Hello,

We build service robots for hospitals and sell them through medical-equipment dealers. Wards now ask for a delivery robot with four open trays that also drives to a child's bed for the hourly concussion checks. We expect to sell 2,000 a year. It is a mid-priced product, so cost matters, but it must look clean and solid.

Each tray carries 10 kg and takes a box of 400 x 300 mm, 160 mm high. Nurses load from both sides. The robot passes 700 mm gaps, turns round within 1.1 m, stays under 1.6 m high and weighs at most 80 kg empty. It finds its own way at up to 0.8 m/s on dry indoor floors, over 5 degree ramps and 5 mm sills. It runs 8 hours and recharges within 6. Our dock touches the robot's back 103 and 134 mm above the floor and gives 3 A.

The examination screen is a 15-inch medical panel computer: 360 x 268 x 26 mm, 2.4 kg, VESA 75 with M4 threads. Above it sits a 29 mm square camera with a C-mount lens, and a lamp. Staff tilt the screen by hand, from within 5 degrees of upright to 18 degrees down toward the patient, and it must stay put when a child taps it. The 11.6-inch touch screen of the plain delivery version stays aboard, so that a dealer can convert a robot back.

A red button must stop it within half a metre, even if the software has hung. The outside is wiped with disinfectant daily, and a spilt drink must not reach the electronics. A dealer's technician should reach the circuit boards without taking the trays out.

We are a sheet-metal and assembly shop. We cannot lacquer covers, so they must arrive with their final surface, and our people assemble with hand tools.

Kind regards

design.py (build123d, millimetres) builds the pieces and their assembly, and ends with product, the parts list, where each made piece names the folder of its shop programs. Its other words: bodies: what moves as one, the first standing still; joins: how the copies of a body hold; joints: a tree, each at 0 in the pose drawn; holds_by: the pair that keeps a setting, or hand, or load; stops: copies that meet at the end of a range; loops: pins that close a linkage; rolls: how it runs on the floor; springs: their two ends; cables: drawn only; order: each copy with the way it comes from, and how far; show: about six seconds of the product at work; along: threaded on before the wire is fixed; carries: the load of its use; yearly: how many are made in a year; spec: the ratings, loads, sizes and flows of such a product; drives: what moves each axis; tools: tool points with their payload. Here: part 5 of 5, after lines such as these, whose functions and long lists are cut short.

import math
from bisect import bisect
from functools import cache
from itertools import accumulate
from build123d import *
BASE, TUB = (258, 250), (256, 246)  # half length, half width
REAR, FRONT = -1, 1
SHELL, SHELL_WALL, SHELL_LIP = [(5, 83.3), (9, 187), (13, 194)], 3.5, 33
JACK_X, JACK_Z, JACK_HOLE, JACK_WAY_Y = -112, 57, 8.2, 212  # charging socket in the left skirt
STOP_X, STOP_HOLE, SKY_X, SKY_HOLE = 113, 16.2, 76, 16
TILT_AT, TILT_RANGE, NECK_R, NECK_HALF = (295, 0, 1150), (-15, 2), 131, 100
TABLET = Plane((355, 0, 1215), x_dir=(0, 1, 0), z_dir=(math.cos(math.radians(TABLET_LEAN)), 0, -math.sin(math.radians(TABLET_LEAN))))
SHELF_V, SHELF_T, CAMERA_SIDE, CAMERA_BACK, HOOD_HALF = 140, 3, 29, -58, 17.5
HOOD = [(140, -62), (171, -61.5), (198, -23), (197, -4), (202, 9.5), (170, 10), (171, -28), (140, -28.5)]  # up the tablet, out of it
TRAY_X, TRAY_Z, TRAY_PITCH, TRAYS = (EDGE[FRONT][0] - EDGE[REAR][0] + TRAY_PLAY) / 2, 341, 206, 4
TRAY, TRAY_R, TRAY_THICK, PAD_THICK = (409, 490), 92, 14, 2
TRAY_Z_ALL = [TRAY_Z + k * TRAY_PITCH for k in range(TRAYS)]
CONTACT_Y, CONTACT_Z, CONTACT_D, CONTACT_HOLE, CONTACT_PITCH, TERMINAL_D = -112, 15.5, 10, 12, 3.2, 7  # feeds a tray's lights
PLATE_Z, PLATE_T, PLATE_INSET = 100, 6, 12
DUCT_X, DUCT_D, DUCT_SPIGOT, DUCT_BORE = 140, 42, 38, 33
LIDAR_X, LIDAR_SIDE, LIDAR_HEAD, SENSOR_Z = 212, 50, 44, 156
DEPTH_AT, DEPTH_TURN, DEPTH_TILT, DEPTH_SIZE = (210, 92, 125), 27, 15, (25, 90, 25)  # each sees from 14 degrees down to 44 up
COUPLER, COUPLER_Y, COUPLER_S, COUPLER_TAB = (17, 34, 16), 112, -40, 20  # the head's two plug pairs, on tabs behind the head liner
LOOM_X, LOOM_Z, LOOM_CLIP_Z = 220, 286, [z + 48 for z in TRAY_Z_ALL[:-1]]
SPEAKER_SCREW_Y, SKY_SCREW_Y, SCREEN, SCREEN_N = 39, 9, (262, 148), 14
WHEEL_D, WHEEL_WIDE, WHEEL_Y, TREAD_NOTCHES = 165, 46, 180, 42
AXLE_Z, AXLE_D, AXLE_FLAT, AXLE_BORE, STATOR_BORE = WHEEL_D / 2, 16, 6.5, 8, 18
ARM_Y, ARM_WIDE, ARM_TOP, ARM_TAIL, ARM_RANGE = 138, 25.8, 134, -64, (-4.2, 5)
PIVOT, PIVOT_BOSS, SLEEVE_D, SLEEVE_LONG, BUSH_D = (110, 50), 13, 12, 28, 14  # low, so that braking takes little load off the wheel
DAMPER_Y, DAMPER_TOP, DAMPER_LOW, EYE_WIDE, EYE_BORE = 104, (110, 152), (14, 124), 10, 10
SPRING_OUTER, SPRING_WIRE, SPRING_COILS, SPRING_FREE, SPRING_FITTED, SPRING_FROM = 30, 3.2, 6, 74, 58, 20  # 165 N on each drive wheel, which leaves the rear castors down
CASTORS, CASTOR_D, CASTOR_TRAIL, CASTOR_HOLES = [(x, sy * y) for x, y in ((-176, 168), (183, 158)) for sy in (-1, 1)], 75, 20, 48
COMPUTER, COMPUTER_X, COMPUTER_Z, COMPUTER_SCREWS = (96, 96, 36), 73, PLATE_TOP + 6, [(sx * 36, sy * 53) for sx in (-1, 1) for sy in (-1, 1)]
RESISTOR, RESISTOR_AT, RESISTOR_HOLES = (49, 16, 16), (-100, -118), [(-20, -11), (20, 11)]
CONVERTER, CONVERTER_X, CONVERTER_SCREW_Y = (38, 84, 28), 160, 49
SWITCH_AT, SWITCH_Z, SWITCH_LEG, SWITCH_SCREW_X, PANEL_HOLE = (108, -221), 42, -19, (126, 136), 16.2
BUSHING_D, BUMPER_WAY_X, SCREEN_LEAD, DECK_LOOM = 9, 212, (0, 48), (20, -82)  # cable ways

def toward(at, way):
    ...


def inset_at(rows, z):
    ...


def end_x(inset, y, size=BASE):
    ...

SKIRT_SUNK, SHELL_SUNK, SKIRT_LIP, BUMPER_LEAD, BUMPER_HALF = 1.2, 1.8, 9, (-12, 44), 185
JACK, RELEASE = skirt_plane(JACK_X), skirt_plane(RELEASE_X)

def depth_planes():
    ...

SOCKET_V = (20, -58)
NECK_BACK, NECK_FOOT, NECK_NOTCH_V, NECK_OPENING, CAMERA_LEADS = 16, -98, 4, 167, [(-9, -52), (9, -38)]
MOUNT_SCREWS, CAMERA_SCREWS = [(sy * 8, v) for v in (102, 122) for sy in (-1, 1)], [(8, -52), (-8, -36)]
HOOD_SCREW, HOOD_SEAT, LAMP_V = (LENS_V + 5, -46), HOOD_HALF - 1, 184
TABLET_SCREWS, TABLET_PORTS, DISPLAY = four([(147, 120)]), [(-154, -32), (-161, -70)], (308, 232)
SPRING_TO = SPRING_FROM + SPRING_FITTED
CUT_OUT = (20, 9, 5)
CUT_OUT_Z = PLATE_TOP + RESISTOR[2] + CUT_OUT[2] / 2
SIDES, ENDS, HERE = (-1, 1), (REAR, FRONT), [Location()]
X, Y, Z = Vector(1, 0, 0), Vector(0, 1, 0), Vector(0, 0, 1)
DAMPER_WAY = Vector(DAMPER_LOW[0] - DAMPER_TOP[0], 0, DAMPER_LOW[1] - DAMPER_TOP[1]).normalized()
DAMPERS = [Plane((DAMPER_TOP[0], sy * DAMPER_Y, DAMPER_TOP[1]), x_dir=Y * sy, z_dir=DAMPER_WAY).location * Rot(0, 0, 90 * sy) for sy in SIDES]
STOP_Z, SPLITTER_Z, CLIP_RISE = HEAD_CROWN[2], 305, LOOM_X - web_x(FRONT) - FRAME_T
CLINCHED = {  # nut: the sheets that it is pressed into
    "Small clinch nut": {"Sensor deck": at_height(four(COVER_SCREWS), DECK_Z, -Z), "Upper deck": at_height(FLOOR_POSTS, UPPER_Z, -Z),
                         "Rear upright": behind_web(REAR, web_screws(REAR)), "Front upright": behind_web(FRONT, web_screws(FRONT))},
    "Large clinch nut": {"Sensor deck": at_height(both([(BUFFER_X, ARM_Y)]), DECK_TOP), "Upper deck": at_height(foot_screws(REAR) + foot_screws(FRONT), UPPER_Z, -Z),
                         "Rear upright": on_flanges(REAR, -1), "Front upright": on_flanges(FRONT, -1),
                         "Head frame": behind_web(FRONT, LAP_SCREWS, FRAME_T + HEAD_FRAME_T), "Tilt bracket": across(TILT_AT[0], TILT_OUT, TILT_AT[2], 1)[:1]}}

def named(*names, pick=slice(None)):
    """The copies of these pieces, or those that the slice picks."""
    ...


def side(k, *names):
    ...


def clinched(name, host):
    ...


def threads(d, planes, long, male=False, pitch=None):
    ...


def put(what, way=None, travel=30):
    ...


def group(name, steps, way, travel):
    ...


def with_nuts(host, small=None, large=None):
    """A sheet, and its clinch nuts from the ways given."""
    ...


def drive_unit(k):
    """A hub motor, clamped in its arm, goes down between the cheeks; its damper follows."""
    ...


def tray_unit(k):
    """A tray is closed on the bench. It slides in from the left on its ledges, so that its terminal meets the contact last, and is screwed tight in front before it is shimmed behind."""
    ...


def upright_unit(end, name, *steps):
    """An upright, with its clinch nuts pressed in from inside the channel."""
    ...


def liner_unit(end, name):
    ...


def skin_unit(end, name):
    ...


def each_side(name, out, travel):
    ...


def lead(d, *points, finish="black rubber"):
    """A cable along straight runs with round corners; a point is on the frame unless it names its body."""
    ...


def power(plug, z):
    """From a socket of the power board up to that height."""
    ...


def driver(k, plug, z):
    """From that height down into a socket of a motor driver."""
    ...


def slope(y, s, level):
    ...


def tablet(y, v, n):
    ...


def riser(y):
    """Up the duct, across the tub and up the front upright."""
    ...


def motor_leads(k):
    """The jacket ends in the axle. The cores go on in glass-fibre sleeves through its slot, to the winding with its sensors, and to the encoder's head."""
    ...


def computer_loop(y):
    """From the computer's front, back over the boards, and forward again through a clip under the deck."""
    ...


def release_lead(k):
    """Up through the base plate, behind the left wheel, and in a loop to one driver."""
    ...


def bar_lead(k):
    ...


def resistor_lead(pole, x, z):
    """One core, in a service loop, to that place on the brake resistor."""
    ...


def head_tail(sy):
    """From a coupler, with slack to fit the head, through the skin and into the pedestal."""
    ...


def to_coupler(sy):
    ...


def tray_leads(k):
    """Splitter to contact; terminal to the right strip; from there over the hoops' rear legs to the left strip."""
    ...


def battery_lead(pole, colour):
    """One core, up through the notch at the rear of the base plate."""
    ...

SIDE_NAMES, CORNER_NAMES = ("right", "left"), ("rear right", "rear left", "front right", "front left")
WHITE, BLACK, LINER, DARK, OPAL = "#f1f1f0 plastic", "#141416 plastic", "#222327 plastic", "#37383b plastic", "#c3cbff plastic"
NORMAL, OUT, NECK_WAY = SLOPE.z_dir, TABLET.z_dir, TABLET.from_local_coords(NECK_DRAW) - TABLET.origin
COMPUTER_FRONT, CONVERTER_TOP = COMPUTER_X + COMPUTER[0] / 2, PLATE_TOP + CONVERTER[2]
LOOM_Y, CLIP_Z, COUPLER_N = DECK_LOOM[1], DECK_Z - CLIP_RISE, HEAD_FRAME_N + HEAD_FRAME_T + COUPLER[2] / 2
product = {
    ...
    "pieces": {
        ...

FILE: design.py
        "Pupil camera": {"bought": "industrial camera 29 x 29 with C-mount lens, USB 5 V 3 W", "finish": BLACK, "grams": 140, "threads": threads(3, [toward((y, SHELF_V, n), (0, 1, 0)) for y, n in CAMERA_SCREWS] + [toward((sy * CAMERA_SIDE / 2, *HOOD_SCREW), (-sy, 0, 0)) for sy in (-1, 1)], 6) + threads(5, [toward((y, SHELF_V, n), (0, 1, 0)) for y, n in CAMERA_LEADS], 6, False, 0.5)},
        "Camera screw": {"bought": "ISO7380 M3x8", "finish": "blackened steel"},
        "Camera plug": {"bought": "keyed M5 sensor plug", "finish": "#a3222c plastic", "grams": 3, "threads": threads(5, [Plane.XY], 5, True, 0.5)},
        "Pupil lamp": {"bought": "LED lamp module 5 V 1 W, white and infrared", "finish": "#8c8e92 plastic", "grams": 6},
    },
    "bodies": {
        "frame": ["Base plate-1"],
        **{f"{name} arm": side(k, "Swing arm", "Bush", "Axle cap", "Cap screw", "Axle", "Lead sleeve", "Stator", "Encoder head", "Encoder screw", "Cover bearing inner", "Hub bearing inner", "Lower sleeve", "Lower washer", "Damper screw") for k, name in enumerate(SIDE_NAMES)},
        **{f"{name} wheel": side(k, "Hub", "Hub cover", "Hub screw", "Tyre", "Magnet ring", "Encoder ring", "Cover bearing outer", "Hub bearing outer") for k, name in enumerate(SIDE_NAMES)},
        **{f"{name} damper": side(k, "Damper body") for k, name in enumerate(SIDE_NAMES)},
        **{f"{name} rod": side(k, "Damper rod", "Spring seat", "Lock ring") for k, name in enumerate(SIDE_NAMES)},
        **{f"{name} fork": [f"Castor fork-{k + 1}"] for k, name in enumerate(CORNER_NAMES)},
        **{f"{name} castor": [f"Castor wheel-{k + 1}", f"Castor tyre-{k + 1}"] for k, name in enumerate(CORNER_NAMES)},
        "tablet": clinched("Large clinch nut", "Tilt bracket") + named("Tilt bracket", "Tilt bolt", "Disc spring", "Neck", "VESA screw", "Tablet", "Tablet glass", "Tablet screw", "Tablet plug", "Radio stick", "Camera bracket", "Mount screw", "Camera hood", "Hood screw", "Pupil camera", "Camera screw", "Camera plug", "Pupil lamp"),
    },
    "joins": [
        *[[f"{a}-{n}", f"{b}-{n}", how] for n in (1, 2) for a, b, how in (
            ("Stator", "Axle", "press"), ("Lead sleeve", "Axle", "press"), ("Cover bearing inner", "Axle", "press"), ("Hub bearing inner", "Axle", "press"), ("Cover bearing outer", "Hub cover", "press"), ("Hub bearing outer", "Hub", "press"),
            ("Magnet ring", "Hub", "glue"), ("Encoder ring", "Hub cover", "glue"), ("Tyre", "Hub", "glue"), ("Axle cap", "Axle", "clamp"))],
        *[[bush, f"Swing arm-{k + 1}", "press"] for k in (0, 1) for bush in side(k, "Bush")],
        *[[copy, "Board carrier-1", "press"] for copy in named("Power standoff", "Driver standoff", "Computer standoff")],
        *[[copy, "Hinge bracket-1", "press"] for copy in named("Hinge dowel")],
        *[[copy, f"{('Rear', 'Front')[k >= 3 * TRAYS]} liner-1", "press"] for k, copy in enumerate(named("Liner sleeve"))],
        *[[copy, f"Tray-{k + 1}", "press"] for k, copy in enumerate(named("Tray terminal"))],
        *[[copy, f"{host}-1", "press"] for name, hosts in CLINCHED.items() for host in hosts for copy in clinched(name, host)],
        *[[copy, "Tablet-1", "press"] for copy in named("Tablet plug", "Radio stick")],  # plugged in, and held by the socket's springs
        *[[copy, host, "snap"] for name, host in (("Plate bushing", "Base plate-1"), ("Tray contact", "Front upright-1"), ("Screen bushing", "Screen plate-1")) for copy in named(name)],
        ["Resistor cut-out-1", "Brake resistor-1", "clamp"], ["Tilt tube-1", "Hinge bracket-1", "weld"],
        *[[hoop, other, "weld"] for k, hoop in enumerate(named("Tray hoop")) for other in (f"Tray rail-{k + 1}", *named("Tray end plate", pick=slice(k - k % 2, k - k % 2 + 2)))],
        ["Sensor window-1", "Front shell-1", "glue"],
        *[[copy, host, "glue"] for name, host in (
            ("Rebound buffer", "Base plate-1"), ("Bumper", "Front skirt-1"), ("Light band", "Rear shell-1"), ("Light tape", "Light band-1"), ("Rear left inlay", "Rear shell-1"), ("Rear right inlay", "Rear shell-1"),
            ("Front left inlay", "Front shell-1"), ("Front right inlay", "Front shell-1"), ("Light splitter", "Front upright-1"), ("Loom clip", "Front upright-1"), ("Deck clip", "Sensor deck-1"), ("Seam gasket", "Sensor deck-1"),
            ("Power coupler", "Head frame-1"), ("Network coupler", "Head frame-1"), ("Stock screen", "Screen plate-1"), ("Friction washer", "Hinge bracket-1"), ("Pupil lamp", "Camera hood-1")) for copy in named(name)],
        ["Tablet glass-1", "Tablet-1", "glue"], ["Battery pad-1", "Battery tray-1", "glue"], ["Battery pad-2", "Base plate-1", "glue"],
        *[[copy, f"Tray-{k // 2 + 1}", "glue"] for name in ("Tray light", "Light strip") for k, copy in enumerate(named(name))],
        *[[f"Tray pad-{k + 1}", f"Tray-{k + 1}", "rests"] for k in range(TRAYS)],
    ],
    "joints": [
        *[joint for k, (name, sy) in enumerate(zip(SIDE_NAMES, SIDES)) for joint in (
            {"name": f"{name} suspension", "type": "hinge", "on": "frame", "moves": f"{name} arm", "at": [PIVOT[0], sy * ARM_Y, PIVOT[1]], "axis": [0, 1, 0], "range": ARM_RANGE, "holds_by": "load"},
            {"name": f"{name} wheel", "type": "hinge", "on": f"{name} arm", "moves": f"{name} wheel", "at": [0, sy * WHEEL_Y, AXLE_Z], "axis": [0, 1, 0]},
            {"name": f"{name} damper eye", "type": "hinge", "on": "frame", "moves": f"{name} damper", "at": [DAMPER_TOP[0], sy * DAMPER_Y, DAMPER_TOP[1]], "axis": [0, 1, 0]},
            {"name": f"{name} damper stroke", "type": "slide", "on": f"{name} damper", "moves": f"{name} rod", "at": [DAMPER_TOP[0], sy * DAMPER_Y, DAMPER_TOP[1]], "axis": tuple(DAMPER_WAY), "range": [-10, 8]})],
        *[joint for name, (x, y) in zip(CORNER_NAMES, CASTORS) for joint in (
            {"name": f"{name} swivel", "type": "hinge", "on": "frame", "moves": f"{name} fork", "at": [x, y, PLATE_Z - 11], "axis": [0, 0, 1]},
            {"name": f"{name} castor", "type": "hinge", "on": f"{name} fork", "moves": f"{name} castor", "at": [x - CASTOR_TRAIL, y, CASTOR_D / 2], "axis": [0, 1, 0]})],
        {"name": "tablet tilt", "type": "hinge", "on": "frame", "moves": "tablet", "at": TILT_AT, "axis": [0, 1, 0], "range": TILT_RANGE, "holds_by": ["Friction washer-1", "Tilt bracket-1"]},  # slips at 6 N m, before the robot rocks
    ],
    "stops": [
        *[{"joint": f"{name} suspension", "at": at, "between": [f"Swing arm-{k + 1}", f"{buffer}-{k + 1}"]} for k, name in enumerate(SIDE_NAMES) for at, buffer in zip(ARM_RANGE, ("Rebound buffer", "Bump buffer"))],
        *[{"joint": "tablet tilt", "at": at, "between": ["Tilt bracket-1", "Hinge bracket-1"]} for at in TILT_RANGE],
    ],
    "loops": [{"between": [f"{name} rod", f"{name} arm"], "at": [DAMPER_LOW[0], sy * DAMPER_Y, DAMPER_LOW[1]], "axis": [0, 1, 0]} for name, sy in zip(SIDE_NAMES, SIDES)],
    "springs": [{"copy": f"Spring-{k + 1}", "from": [f"{name} damper", tuple((DAMPERS[k] * Pos(0, 0, SPRING_FROM)).position)], "to": [f"{name} rod", tuple((DAMPERS[k] * Pos(0, 0, SPRING_TO)).position)]} for k, name in enumerate(SIDE_NAMES)],
    # Direct drive, 1.15 N m an ampere: 4.3 A rated, 8.7 A peak. Rated for dry, flat floors; it drives over ramps of 5 degrees and holds there on its motors.
    # As on serving robots of its kind there is no holding brake, and it parks on the level only (0.5 degrees at most): stopped or without power the windings are shorted,
    # and on a 5 degree ramp it rolls at 0.14 m/s empty and 0.22 m/s fully loaded. The push release opens that short, with or without power, and 11 to 17 N then wheel it away.
    "drives": [{"joint": f"{name} wheel", "by": [f"Stator-{k + 1}", f"Magnet ring-{k + 1}"], "rated": 5, "peak": 10, "speed": 560, "brake": False} for k, name in enumerate(SIDE_NAMES)],
    "rolls": {"along": [1, 0, 0], "wheels": [*([f"{name} wheel", f"Tyre-{k + 1}"] for k, name in enumerate(SIDE_NAMES)), *([f"{name} castor", f"Castor tyre-{k + 1}"] for k, name in enumerate(CORNER_NAMES))]},
    "tools": [{"on": f"Tray pad-{k + 1}", "at": [TRAY_X, 0, z + TRAY_THICK + PAD_THICK], "payload_kg": 10} for k, z in enumerate(TRAY_Z_ALL)],
    "carries": [{"on": [pad], "newtons": 100} for pad in named("Tray pad")],
    # Rails
    #   48 V, 12 A: battery (2 x 2.5 mm2), 15 A fuse and the soft-starting main transistors, which the main switch gates.
    #   Above 58 V a clamp leads braking current into the brake resistor, through a slow 1.25 A fuse and the thermal fuse on the resistor; the controller watches the clamp.
    #   The bars and the socket charge the battery (54.6 V, 3 A), each through a diode and a transistor that closes only while a charger stands above the pack. The controller reads both sides of each diode.
    #   A plug in the socket opens its third contact, and with that the drive transistors. Docked, the controller allows only the slow move off the dock.
    #   48 V drive, 2 x 4 A: through the soft-starting drive transistors and a 5 A fuse each (2 x 0.75 mm2) to the two motor drivers.
    #   12 V, 10 A: converter, behind a 5 A fuse, to navigation computer, display computer and tablet.   12 V, 2 A and 3.3 V: on the power board, for stop relays, lights and controller.
    # Stop, category 1: the button's two contacts feed two channels. The drives brake at once at 1 m/s2 (0.8 s and 0.32 m from top speed; the rear castors would lift at 1.6), and the computers stay on.
    #   After 1.3 s, timed by a capacitor and by no program, A drops the self-holding stop relays. They open each driver's run loop, which feeds its gate drivers and holds its brake relay off the windings.
    #   B drops them too, and turns the drive transistors off. The controller reads both channels and the drive rail back, and only it can set the relays again.
    # Bumper: an input of its own, on a plug that fits no other socket. Pressed or broken, it stops the robot and leaves it only reverse, at 0.1 m/s.
    #   Its 6 mm of travel take the stop from 0.1 m/s, the speed to which scanner and depth cameras slow the robot near anything.
    # Drivers and inputs
    #   Each hub motor, its Hall sensors, thermistor and encoder: its own motor driver, by one lead through the axle (3 x 0.75 and 8 x 0.14 mm2), whose sensor cores branch off at the motor plug.
    #   A driver measures two phase currents and trips at 10 A. Its control lead carries the CAN bus and its run loop.
    #   Push release: two contacts in each driver's short (3 x 0.5 mm2). A driver that finds them open does not run.
    #   Lidar, depth cameras, ceiling camera, power board: navigation computer.   Stock screen, speaker: display computer.   Pupil camera and lamp: tablet.
    #   The head parts from the loom at two couplers behind the head liner: 12 V and speaker on the right, network on the left.
    #   Tray strips and rear tape: the power board's light switch, the trays by way of the splitter in the front upright and a spring contact each.
    # Service: the two side screws free both shells, which slide off. The eight sockets along the carrier's rear edge are then at hand.
    #   Every other lead to the carrier lies in a service loop, and stays plugged until its socket has come out behind the sensor deck.
    #   The leads to the bars and the rear tape have 150 mm to spare, those to the tray contacts and the tablet 60 mm; that spare is not drawn
    "cables": [
        battery_lead(1, "red"), battery_lead(-1, "black"),
        lead(3, *power("switch", 174), (-40, LOOM_Y - 2, CLIP_Z), (SWITCH_AT[0], LOOM_Y - 2, CLIP_Z), (*SWITCH_AT, CLIP_Z), (*SWITCH_AT, SWITCH_Z + 28)),
        lead(3.5, *power("socket", 166), (-140, 110, 166), (JACK_X, JACK_WAY_Y, 150), (JACK_X, JACK_WAY_Y, JACK_Z), JACK.offset(-13).origin),
        *[cable(k) for cable in (bar_lead, release_lead) for k in (0, 1)],
        lead(5, *power("converter", 154), (-212, -70, 154), (-212, -108, 146), (-140, -104, 128), (-105, -86, 116), (-75, -84, 109), (110, -84, 109), (CONVERTER_X - 10, -84, 122), (CONVERTER_X - 10, -CONVERTER[1] / 2, 122), finish="red rubber"),
        resistor_lead(-1, -RESISTOR[0] / 2, 114), resistor_lead(1, -CUT_OUT[0] / 2, CUT_OUT_Z),
        lead(2, *[(RESISTOR_AT[0] + x, RESISTOR_AT[1], z) for x, z in ((CUT_OUT[0] / 2, CUT_OUT_Z), (36, CUT_OUT_Z), (36, 111), (RESISTOR[0] / 2, 111))], finish="red rubber"),
        *[lead(5, *power(f"{name} drive", 164 - 7 * k), *driver(k, "supply", 164 - 7 * k), finish="red rubber") for k, name in enumerate(SIDE_NAMES)],
        *[lead(4, *power(f"{name} control", 152 - 6 * k), *driver(k, "control", 152 - 6 * k)) for k, name in enumerate(SIDE_NAMES)],
        *[cable for k in (0, 1) for cable in motor_leads(k)],

        lead(3, *power("host", 146), (-110, 82, 146), (COMPUTER_X - 15, 82, 135), (COMPUTER_X - 15, COMPUTER[1] / 2, 135)),
        lead(3, *power("band", 146), (-222, 40, 163), (0.3 + SHELL_WALL + 2 - end_x(inset_at(SHELL, 163), 40), 40, 163)),
        lead(3, *power("bumper", CLIP_Z), (-40, LOOM_Y + 4, CLIP_Z), (60, LOOM_Y + 4, CLIP_Z), (165, -30, 146), (182, BUMPER_LEAD[0], 144), (BUMPER_WAY_X, BUMPER_LEAD[0], 144), (BUMPER_WAY_X, *BUMPER_LEAD), (BASE[0] - 0.6, *BUMPER_LEAD)),
        lead(4, *computer_loop(-19), (CONVERTER_X + 8, -28, CLIP_Z), (CONVERTER_X + 8, -28, CONVERTER_TOP), finish="red rubber"),
        lead(4, *computer_loop(-14), (110, -14, CLIP_Z), (150, -22, 178), (170, -18, 170), (LIDAR_X - LIDAR_SIDE / 2, -18, 170)),
        *[lead(4, *computer_loop(sy * 25), (140, sy * 50, 170), plane.from_local_coords((-45, 0, 14)), plane.from_local_coords((-DEPTH_SIZE[0] / 2, 0, 12))) for sy, plane in zip(SIDES, depth_planes())],
        lead(3, *power("trays", CLIP_Z), (-30, 48, CLIP_Z), (100, 48, CLIP_Z), (DUCT_X, 12, 174), *((x, y, LOOM_Z - 6) for x, y in ((DUCT_X, 12), (170, 12), (195, -28), (228, -28), (228, CONTACT_Y))), (228, CONTACT_Y, SPLITTER_Z)),
        *[cable for k in range(TRAYS) for cable in tray_leads(k)],
        lead(4, *power("stop", CLIP_Z), (-30, 54, CLIP_Z), (80, 54, CLIP_Z), (DUCT_X - 22, -12, 173), (DUCT_X, -12, 173), *riser(-12), (226, -46, 1040), (226, -46, 1090), slope(-46, 60, -50), (150, -12, 1226), (STOP_X + 7.3, -1.5, 1226)),
        lead(3, *computer_loop(19), (DUCT_X, 6, 176), *riser(6), (226, 46, 1040), (226, 46, 1090), slope(46, 60, -50), (150, 24, 1224), (108, 24, 1224), (100, 6, 1224), (SKY_X + 12, 6, 1224)),
        lead(4, (CONVERTER_X - 12, -6, CONVERTER_TOP), (CONVERTER_X - 12, -6, 160), (DUCT_X, -6, 186), *riser(-6), *to_coupler(-1), finish="red rubber"),
        lead(4, *computer_loop(14), (DUCT_X, 0, 176), *riser(0), *to_coupler(1), finish="blue rubber"),
        lead(4, *head_tail(-1), slope(-50, 0, -8), finish="red rubber"), lead(4, *head_tail(1), slope(50, 0, -8), finish="blue rubber"),
        lead(2.5, *(slope(y, s, COUPLER_N + 4) for y, s in ((-COUPLER_Y + 5, COUPLER_S - COUPLER[1] / 2), (-COUPLER_Y + 5, COUPLER_S - 28), (-90, COUPLER_S - 28), (-70, -10))), slope(-40, 0, -46), slope(-19, 0, -46)),
        lead(2.5, slope(0, 30, -8), slope(*SCREEN_LEAD, -8), slope(*SCREEN_LEAD, SCREEN_N)),
        lead(3.5, slope(-50, -18, -8), slope(-72, -18, -8), slope(-112, -18, 8), slope(-139, -18, 8), slope(-139, -18, 33), slope(-60, -18, 40), tablet(-60, NECK_NOTCH_V, -12), tablet(-118, NECK_NOTCH_V, -12),
             tablet(-126, NECK_NOTCH_V - 8, -32), tablet(*TABLET_PORTS[0], -36), tablet(*TABLET_PORTS[0], -22)),
        lead(3.5, slope(50, -18, -8), slope(72, -18, -8), slope(112, -18, 8), slope(139, -18, 8), slope(139, -18, 33), slope(50, -8, 40), tablet(0, SOCKET_V[1], -28), tablet(0, SOCKET_V[1], 0), finish="blue rubber"),
        *[lead(3, tablet(y, SHELF_V - 18, n), tablet(y, 100, n), tablet(y, 76, -9), tablet(y, 40, -14), tablet(y, SOCKET_V[0], -14), tablet(y, SOCKET_V[0], 0)) for y, n in CAMERA_LEADS],
        *[lead(1.4, tablet(y, SHELF_V + CAMERA_SIDE, -34), tablet(y, LAMP_V, -22), tablet(y, LAMP_V, HOOD[5][1]), finish=f"{colour} rubber") for y, colour in ((-1, "red"), (1, "black"))],
    ],
    "order": [
        put("Base plate"), put("Plate bushing", Z, 15), put(named("Shoulder screw", "Lead holder"), Z, 15), put("Lower post", Z), put("Post foot screw", -Z), put("Rebound buffer", Z, 10), put("Battery pad-2", -Z, 10),
        *[put(named("Castor plate", "Castor fork", "Castor wheel", "Castor tyre", pick=slice(k, k + 1)), -Z) for k in range(4)], put("Castor screw", -Z, 100),
        put("Pivot cheek", -Z), put(named("Cheek screw", pick=slice(8)), -Z, 70), *drive_unit(0), *drive_unit(1),
        *group("switch", [put("Switch bracket"), put("Main switch", -Z, 35), {"put": ["Panel nut-1"], "path": [[0, 0, 30], [50, 0, 0]]}], -Z, 110), put("Bracket screw", -Z, 100),
        put(named("Converter", "Brake resistor"), Z, 90), put(named("Converter screw", "Resistor screw", "Resistor cut-out"), Z, 90),
        *group("rear skirt", [put("Rear skirt"), put("Charge socket", JACK.z_dir, 20), put("Socket nut", -JACK.z_dir, 20), put("Push release", RELEASE.z_dir, 40), put("Panel nut-3", -RELEASE.z_dir, 35)], -Z, 110),
        *group("front skirt", [put("Front skirt"), put("Bumper", X, 15)], -Z, 110), put("Lug screw", Z, 90),
        *group("lidar", [put("Sensor shelf"), put("Lidar", Z, 15), put(named("Sensor screw", pick=slice(2)), -Z, 55)], Z, 90), put(named("Shelf screw", pick=slice(4)), Z, 90),
        *[step for k, plane in enumerate(depth_planes()) for step in group(f"{SIDE_NAMES[k]} camera", [
            put(f"Depth bracket-{k + 1}"), put(f"Depth camera-{k + 1}", plane.z_dir, 15), put(side(k, "Sensor screw")[1:], -plane.z_dir, 25)], Z, 90)], put(named("Shelf screw", pick=slice(4, 8)), Z, 90),
        *group("deck", [*with_nuts("Sensor deck", -Z, Z), put(named("Side strap", "Bump buffer", "Deck clip"), -Z, 15), put(named("Strap screw", "Seam gasket"), Z, 10)], Z, 200), *each_side("Skirt screw", 1, 20),
        put(named("Rear cover", "Front cover"), Z, 70), put("Cover screw", Z), put(named("Upper post", "Cable duct"), Z, 60),
        *group("upper deck", [*with_nuts("Upper deck", -Z, -Z), put("Floor spacer", Z, 10)], Z, 30), put("Post screw", Z, 100),
        *each_side("Tub panel", 1, 40), *each_side("Panel screw", -1, 20),
        *upright_unit(REAR, "Rear upright"), *upright_unit(FRONT, "Front upright", put(named("Light splitter", "Loom clip"), X, 40)), put("Foot screw", Z, 20),
        *[{"put": [f"{name.title()} tub beam-1"], "path": [[0, sy * 5, 0], [0, 0, 900]]} for name, sy in zip(SIDE_NAMES, SIDES)], *each_side("Beam screw", 1, 20),
        # The loom is drawn up the duct and the front upright here, while both lie open.
        *skin_unit(REAR, "Rear skin"), *skin_unit(FRONT, "Front skin"),
        put("Floor liner", Z, 830), put("Floor screw", Z, 20),
        *group("head frame", [*with_nuts("Head frame", large=X), put(named("Speaker", "Power coupler", "Network coupler"), NORMAL), put("Speaker screw", NORMAL), put("Ceiling camera", Z), put("Ceiling screw", -Z, 15)], Z, 80), put("Lap screw", -X, 15),
        *group("head skin", [put("Head skin"), put("Stop button", Z), put("Panel nut-2", -Z)], Z, 220), put("Brow screw", -Z, 20),
        *group("head", [
            put("Screen housing"),
            *group("screen plate", [put("Screen plate"), put(named("Stud", "Display computer", "Screen bushing"), -NORMAL, 10), put(named("Stud screw", pick=slice(4)) + named("Display screw"), NORMAL, 20)], NORMAL, 100),
            put("Plate screw", NORMAL), put("Stock screen", NORMAL), put("Adapter", X, 80), put("Housing screw", -NORMAL, 40),
            *group("tablet", [
                put(named("Tablet", "Tablet glass")), put(named("Tablet screw", "Tablet plug", "Radio stick", "Neck"), -OUT, 20),
                *group("hinge", [put("Hinge bracket"), put("Tilt tube", NORMAL, 50), put("Hinge dowel", -NORMAL, 15), *each_side("Friction washer", 1, 10),
                                 *group("tilt bracket", with_nuts("Tilt bracket", large=-Y), OUT, 50), put("Disc spring", Y, 10), put("Tilt bolt", Y, 140)], -NECK_WAY, 90),
                put("VESA screw", -OUT, 90), put("Camera bracket", -OUT, 20), put("Mount screw", -OUT, 70), put("Pupil camera", TABLET.y_dir), put(named("Camera screw", "Camera plug"), -TABLET.y_dir, 15),
                *group("hood", [put("Camera hood"), put("Pupil lamp", OUT, 10)], TABLET.y_dir, 40), *each_side("Hood screw", 1, 10)], NORMAL, 90),
            put("Hinge screw", -NORMAL, 40)], NORMAL, 60),
        put(named("Stud screw", pick=slice(4, 8)), -NORMAL, 20),
        # The head's two tails, plugged inside it on the bench, go into the couplers here.
        put("Head liner", -NORMAL, 40), put(named("Liner screw", pick=slice(6, 8)), -NORMAL, 20), put(named("Liner screw", pick=slice(4, 6)), -X, 20), put("Overhang screw", -Z, 20),
        *liner_unit(REAR, "Rear liner"), put(named("Liner screw", pick=slice(2)), X, 20), *liner_unit(FRONT, "Front liner"), put(named("Liner screw", pick=slice(2, 4)), -X, 20),
        put(named("Hatch", "Tray contact"), -X, 20), put("Hatch screw", -X, 15),
        *[step for k in range(TRAYS) for step in tray_unit(k)],
        # The carrier is plugged behind the robot, in the open, and draws its service loops in with it.
        *group("boards", [put("Board carrier"), put(named("Power standoff", "Driver standoff", "Computer standoff"), -Z, 15), put(named("Power board", "Motor driver", "Computer"), Z, 20),
                          put(named("Power screw", "Driver screw", "Computer screw"), Z, 45)], -X, 400), put("Thumb screw", Z, 20),
        *group("battery", [put("Battery tray"), put("Battery pad-1", Z, 70), put("Battery", Z, 70)], -Z, 110), put("Box screw", -Z, 100),
        *group("rear shell", [put("Rear shell"), put("Light band", -X, 80), *[put(f"Rear {name} inlay", Y * sy, 60) for name, sy in zip(SIDE_NAMES, SIDES)], put("Light tape", X, 280), put("Charging bar", -X, 15),
                              *[put(name, X, 15) for name in ("Bar washer", "Bar screw", "Bar post", "Ring lug", "Terminal washer", "Terminal screw")]], -X, 300),
        *group("front shell", [put("Front shell"), *[put(f"Front {name} inlay", Y * sy, 15) for name, sy in zip(SIDE_NAMES, SIDES)], put("Sensor window", X, 100)], X, 280), *each_side("Side screw", 1, 15),
    ],
    "show": [
        {"move": {"roll": 700}, "seconds": 2},
        {"move": {"right suspension": 4, "left suspension": 4}, "seconds": 0.3}, {"move": {"right suspension": 0, "left suspension": 0}, "seconds": 0.3},
        {"move": {"tablet tilt": -15}, "seconds": 1}, {"light": True, "seconds": 0.6}, {"move": {"tablet tilt": 0}, "seconds": 0.8},
        {"move": {f"{name} swivel": 180 for name in CORNER_NAMES}, "seconds": 0.5}, {"move": {"roll": 0}, "seconds": 1.5},
    ],
    "spec": {"size": [None, 500, None], "grams": 66000,
             "volts": 48, "watts": 64, "run_hours": 8,  # mean draw with the head: computers and sensors 42 W (60 % of their ratings, and the converter's loss), lights 12, relays and boards 6, driving 4; from 90 % of 576 Wh
             },
}
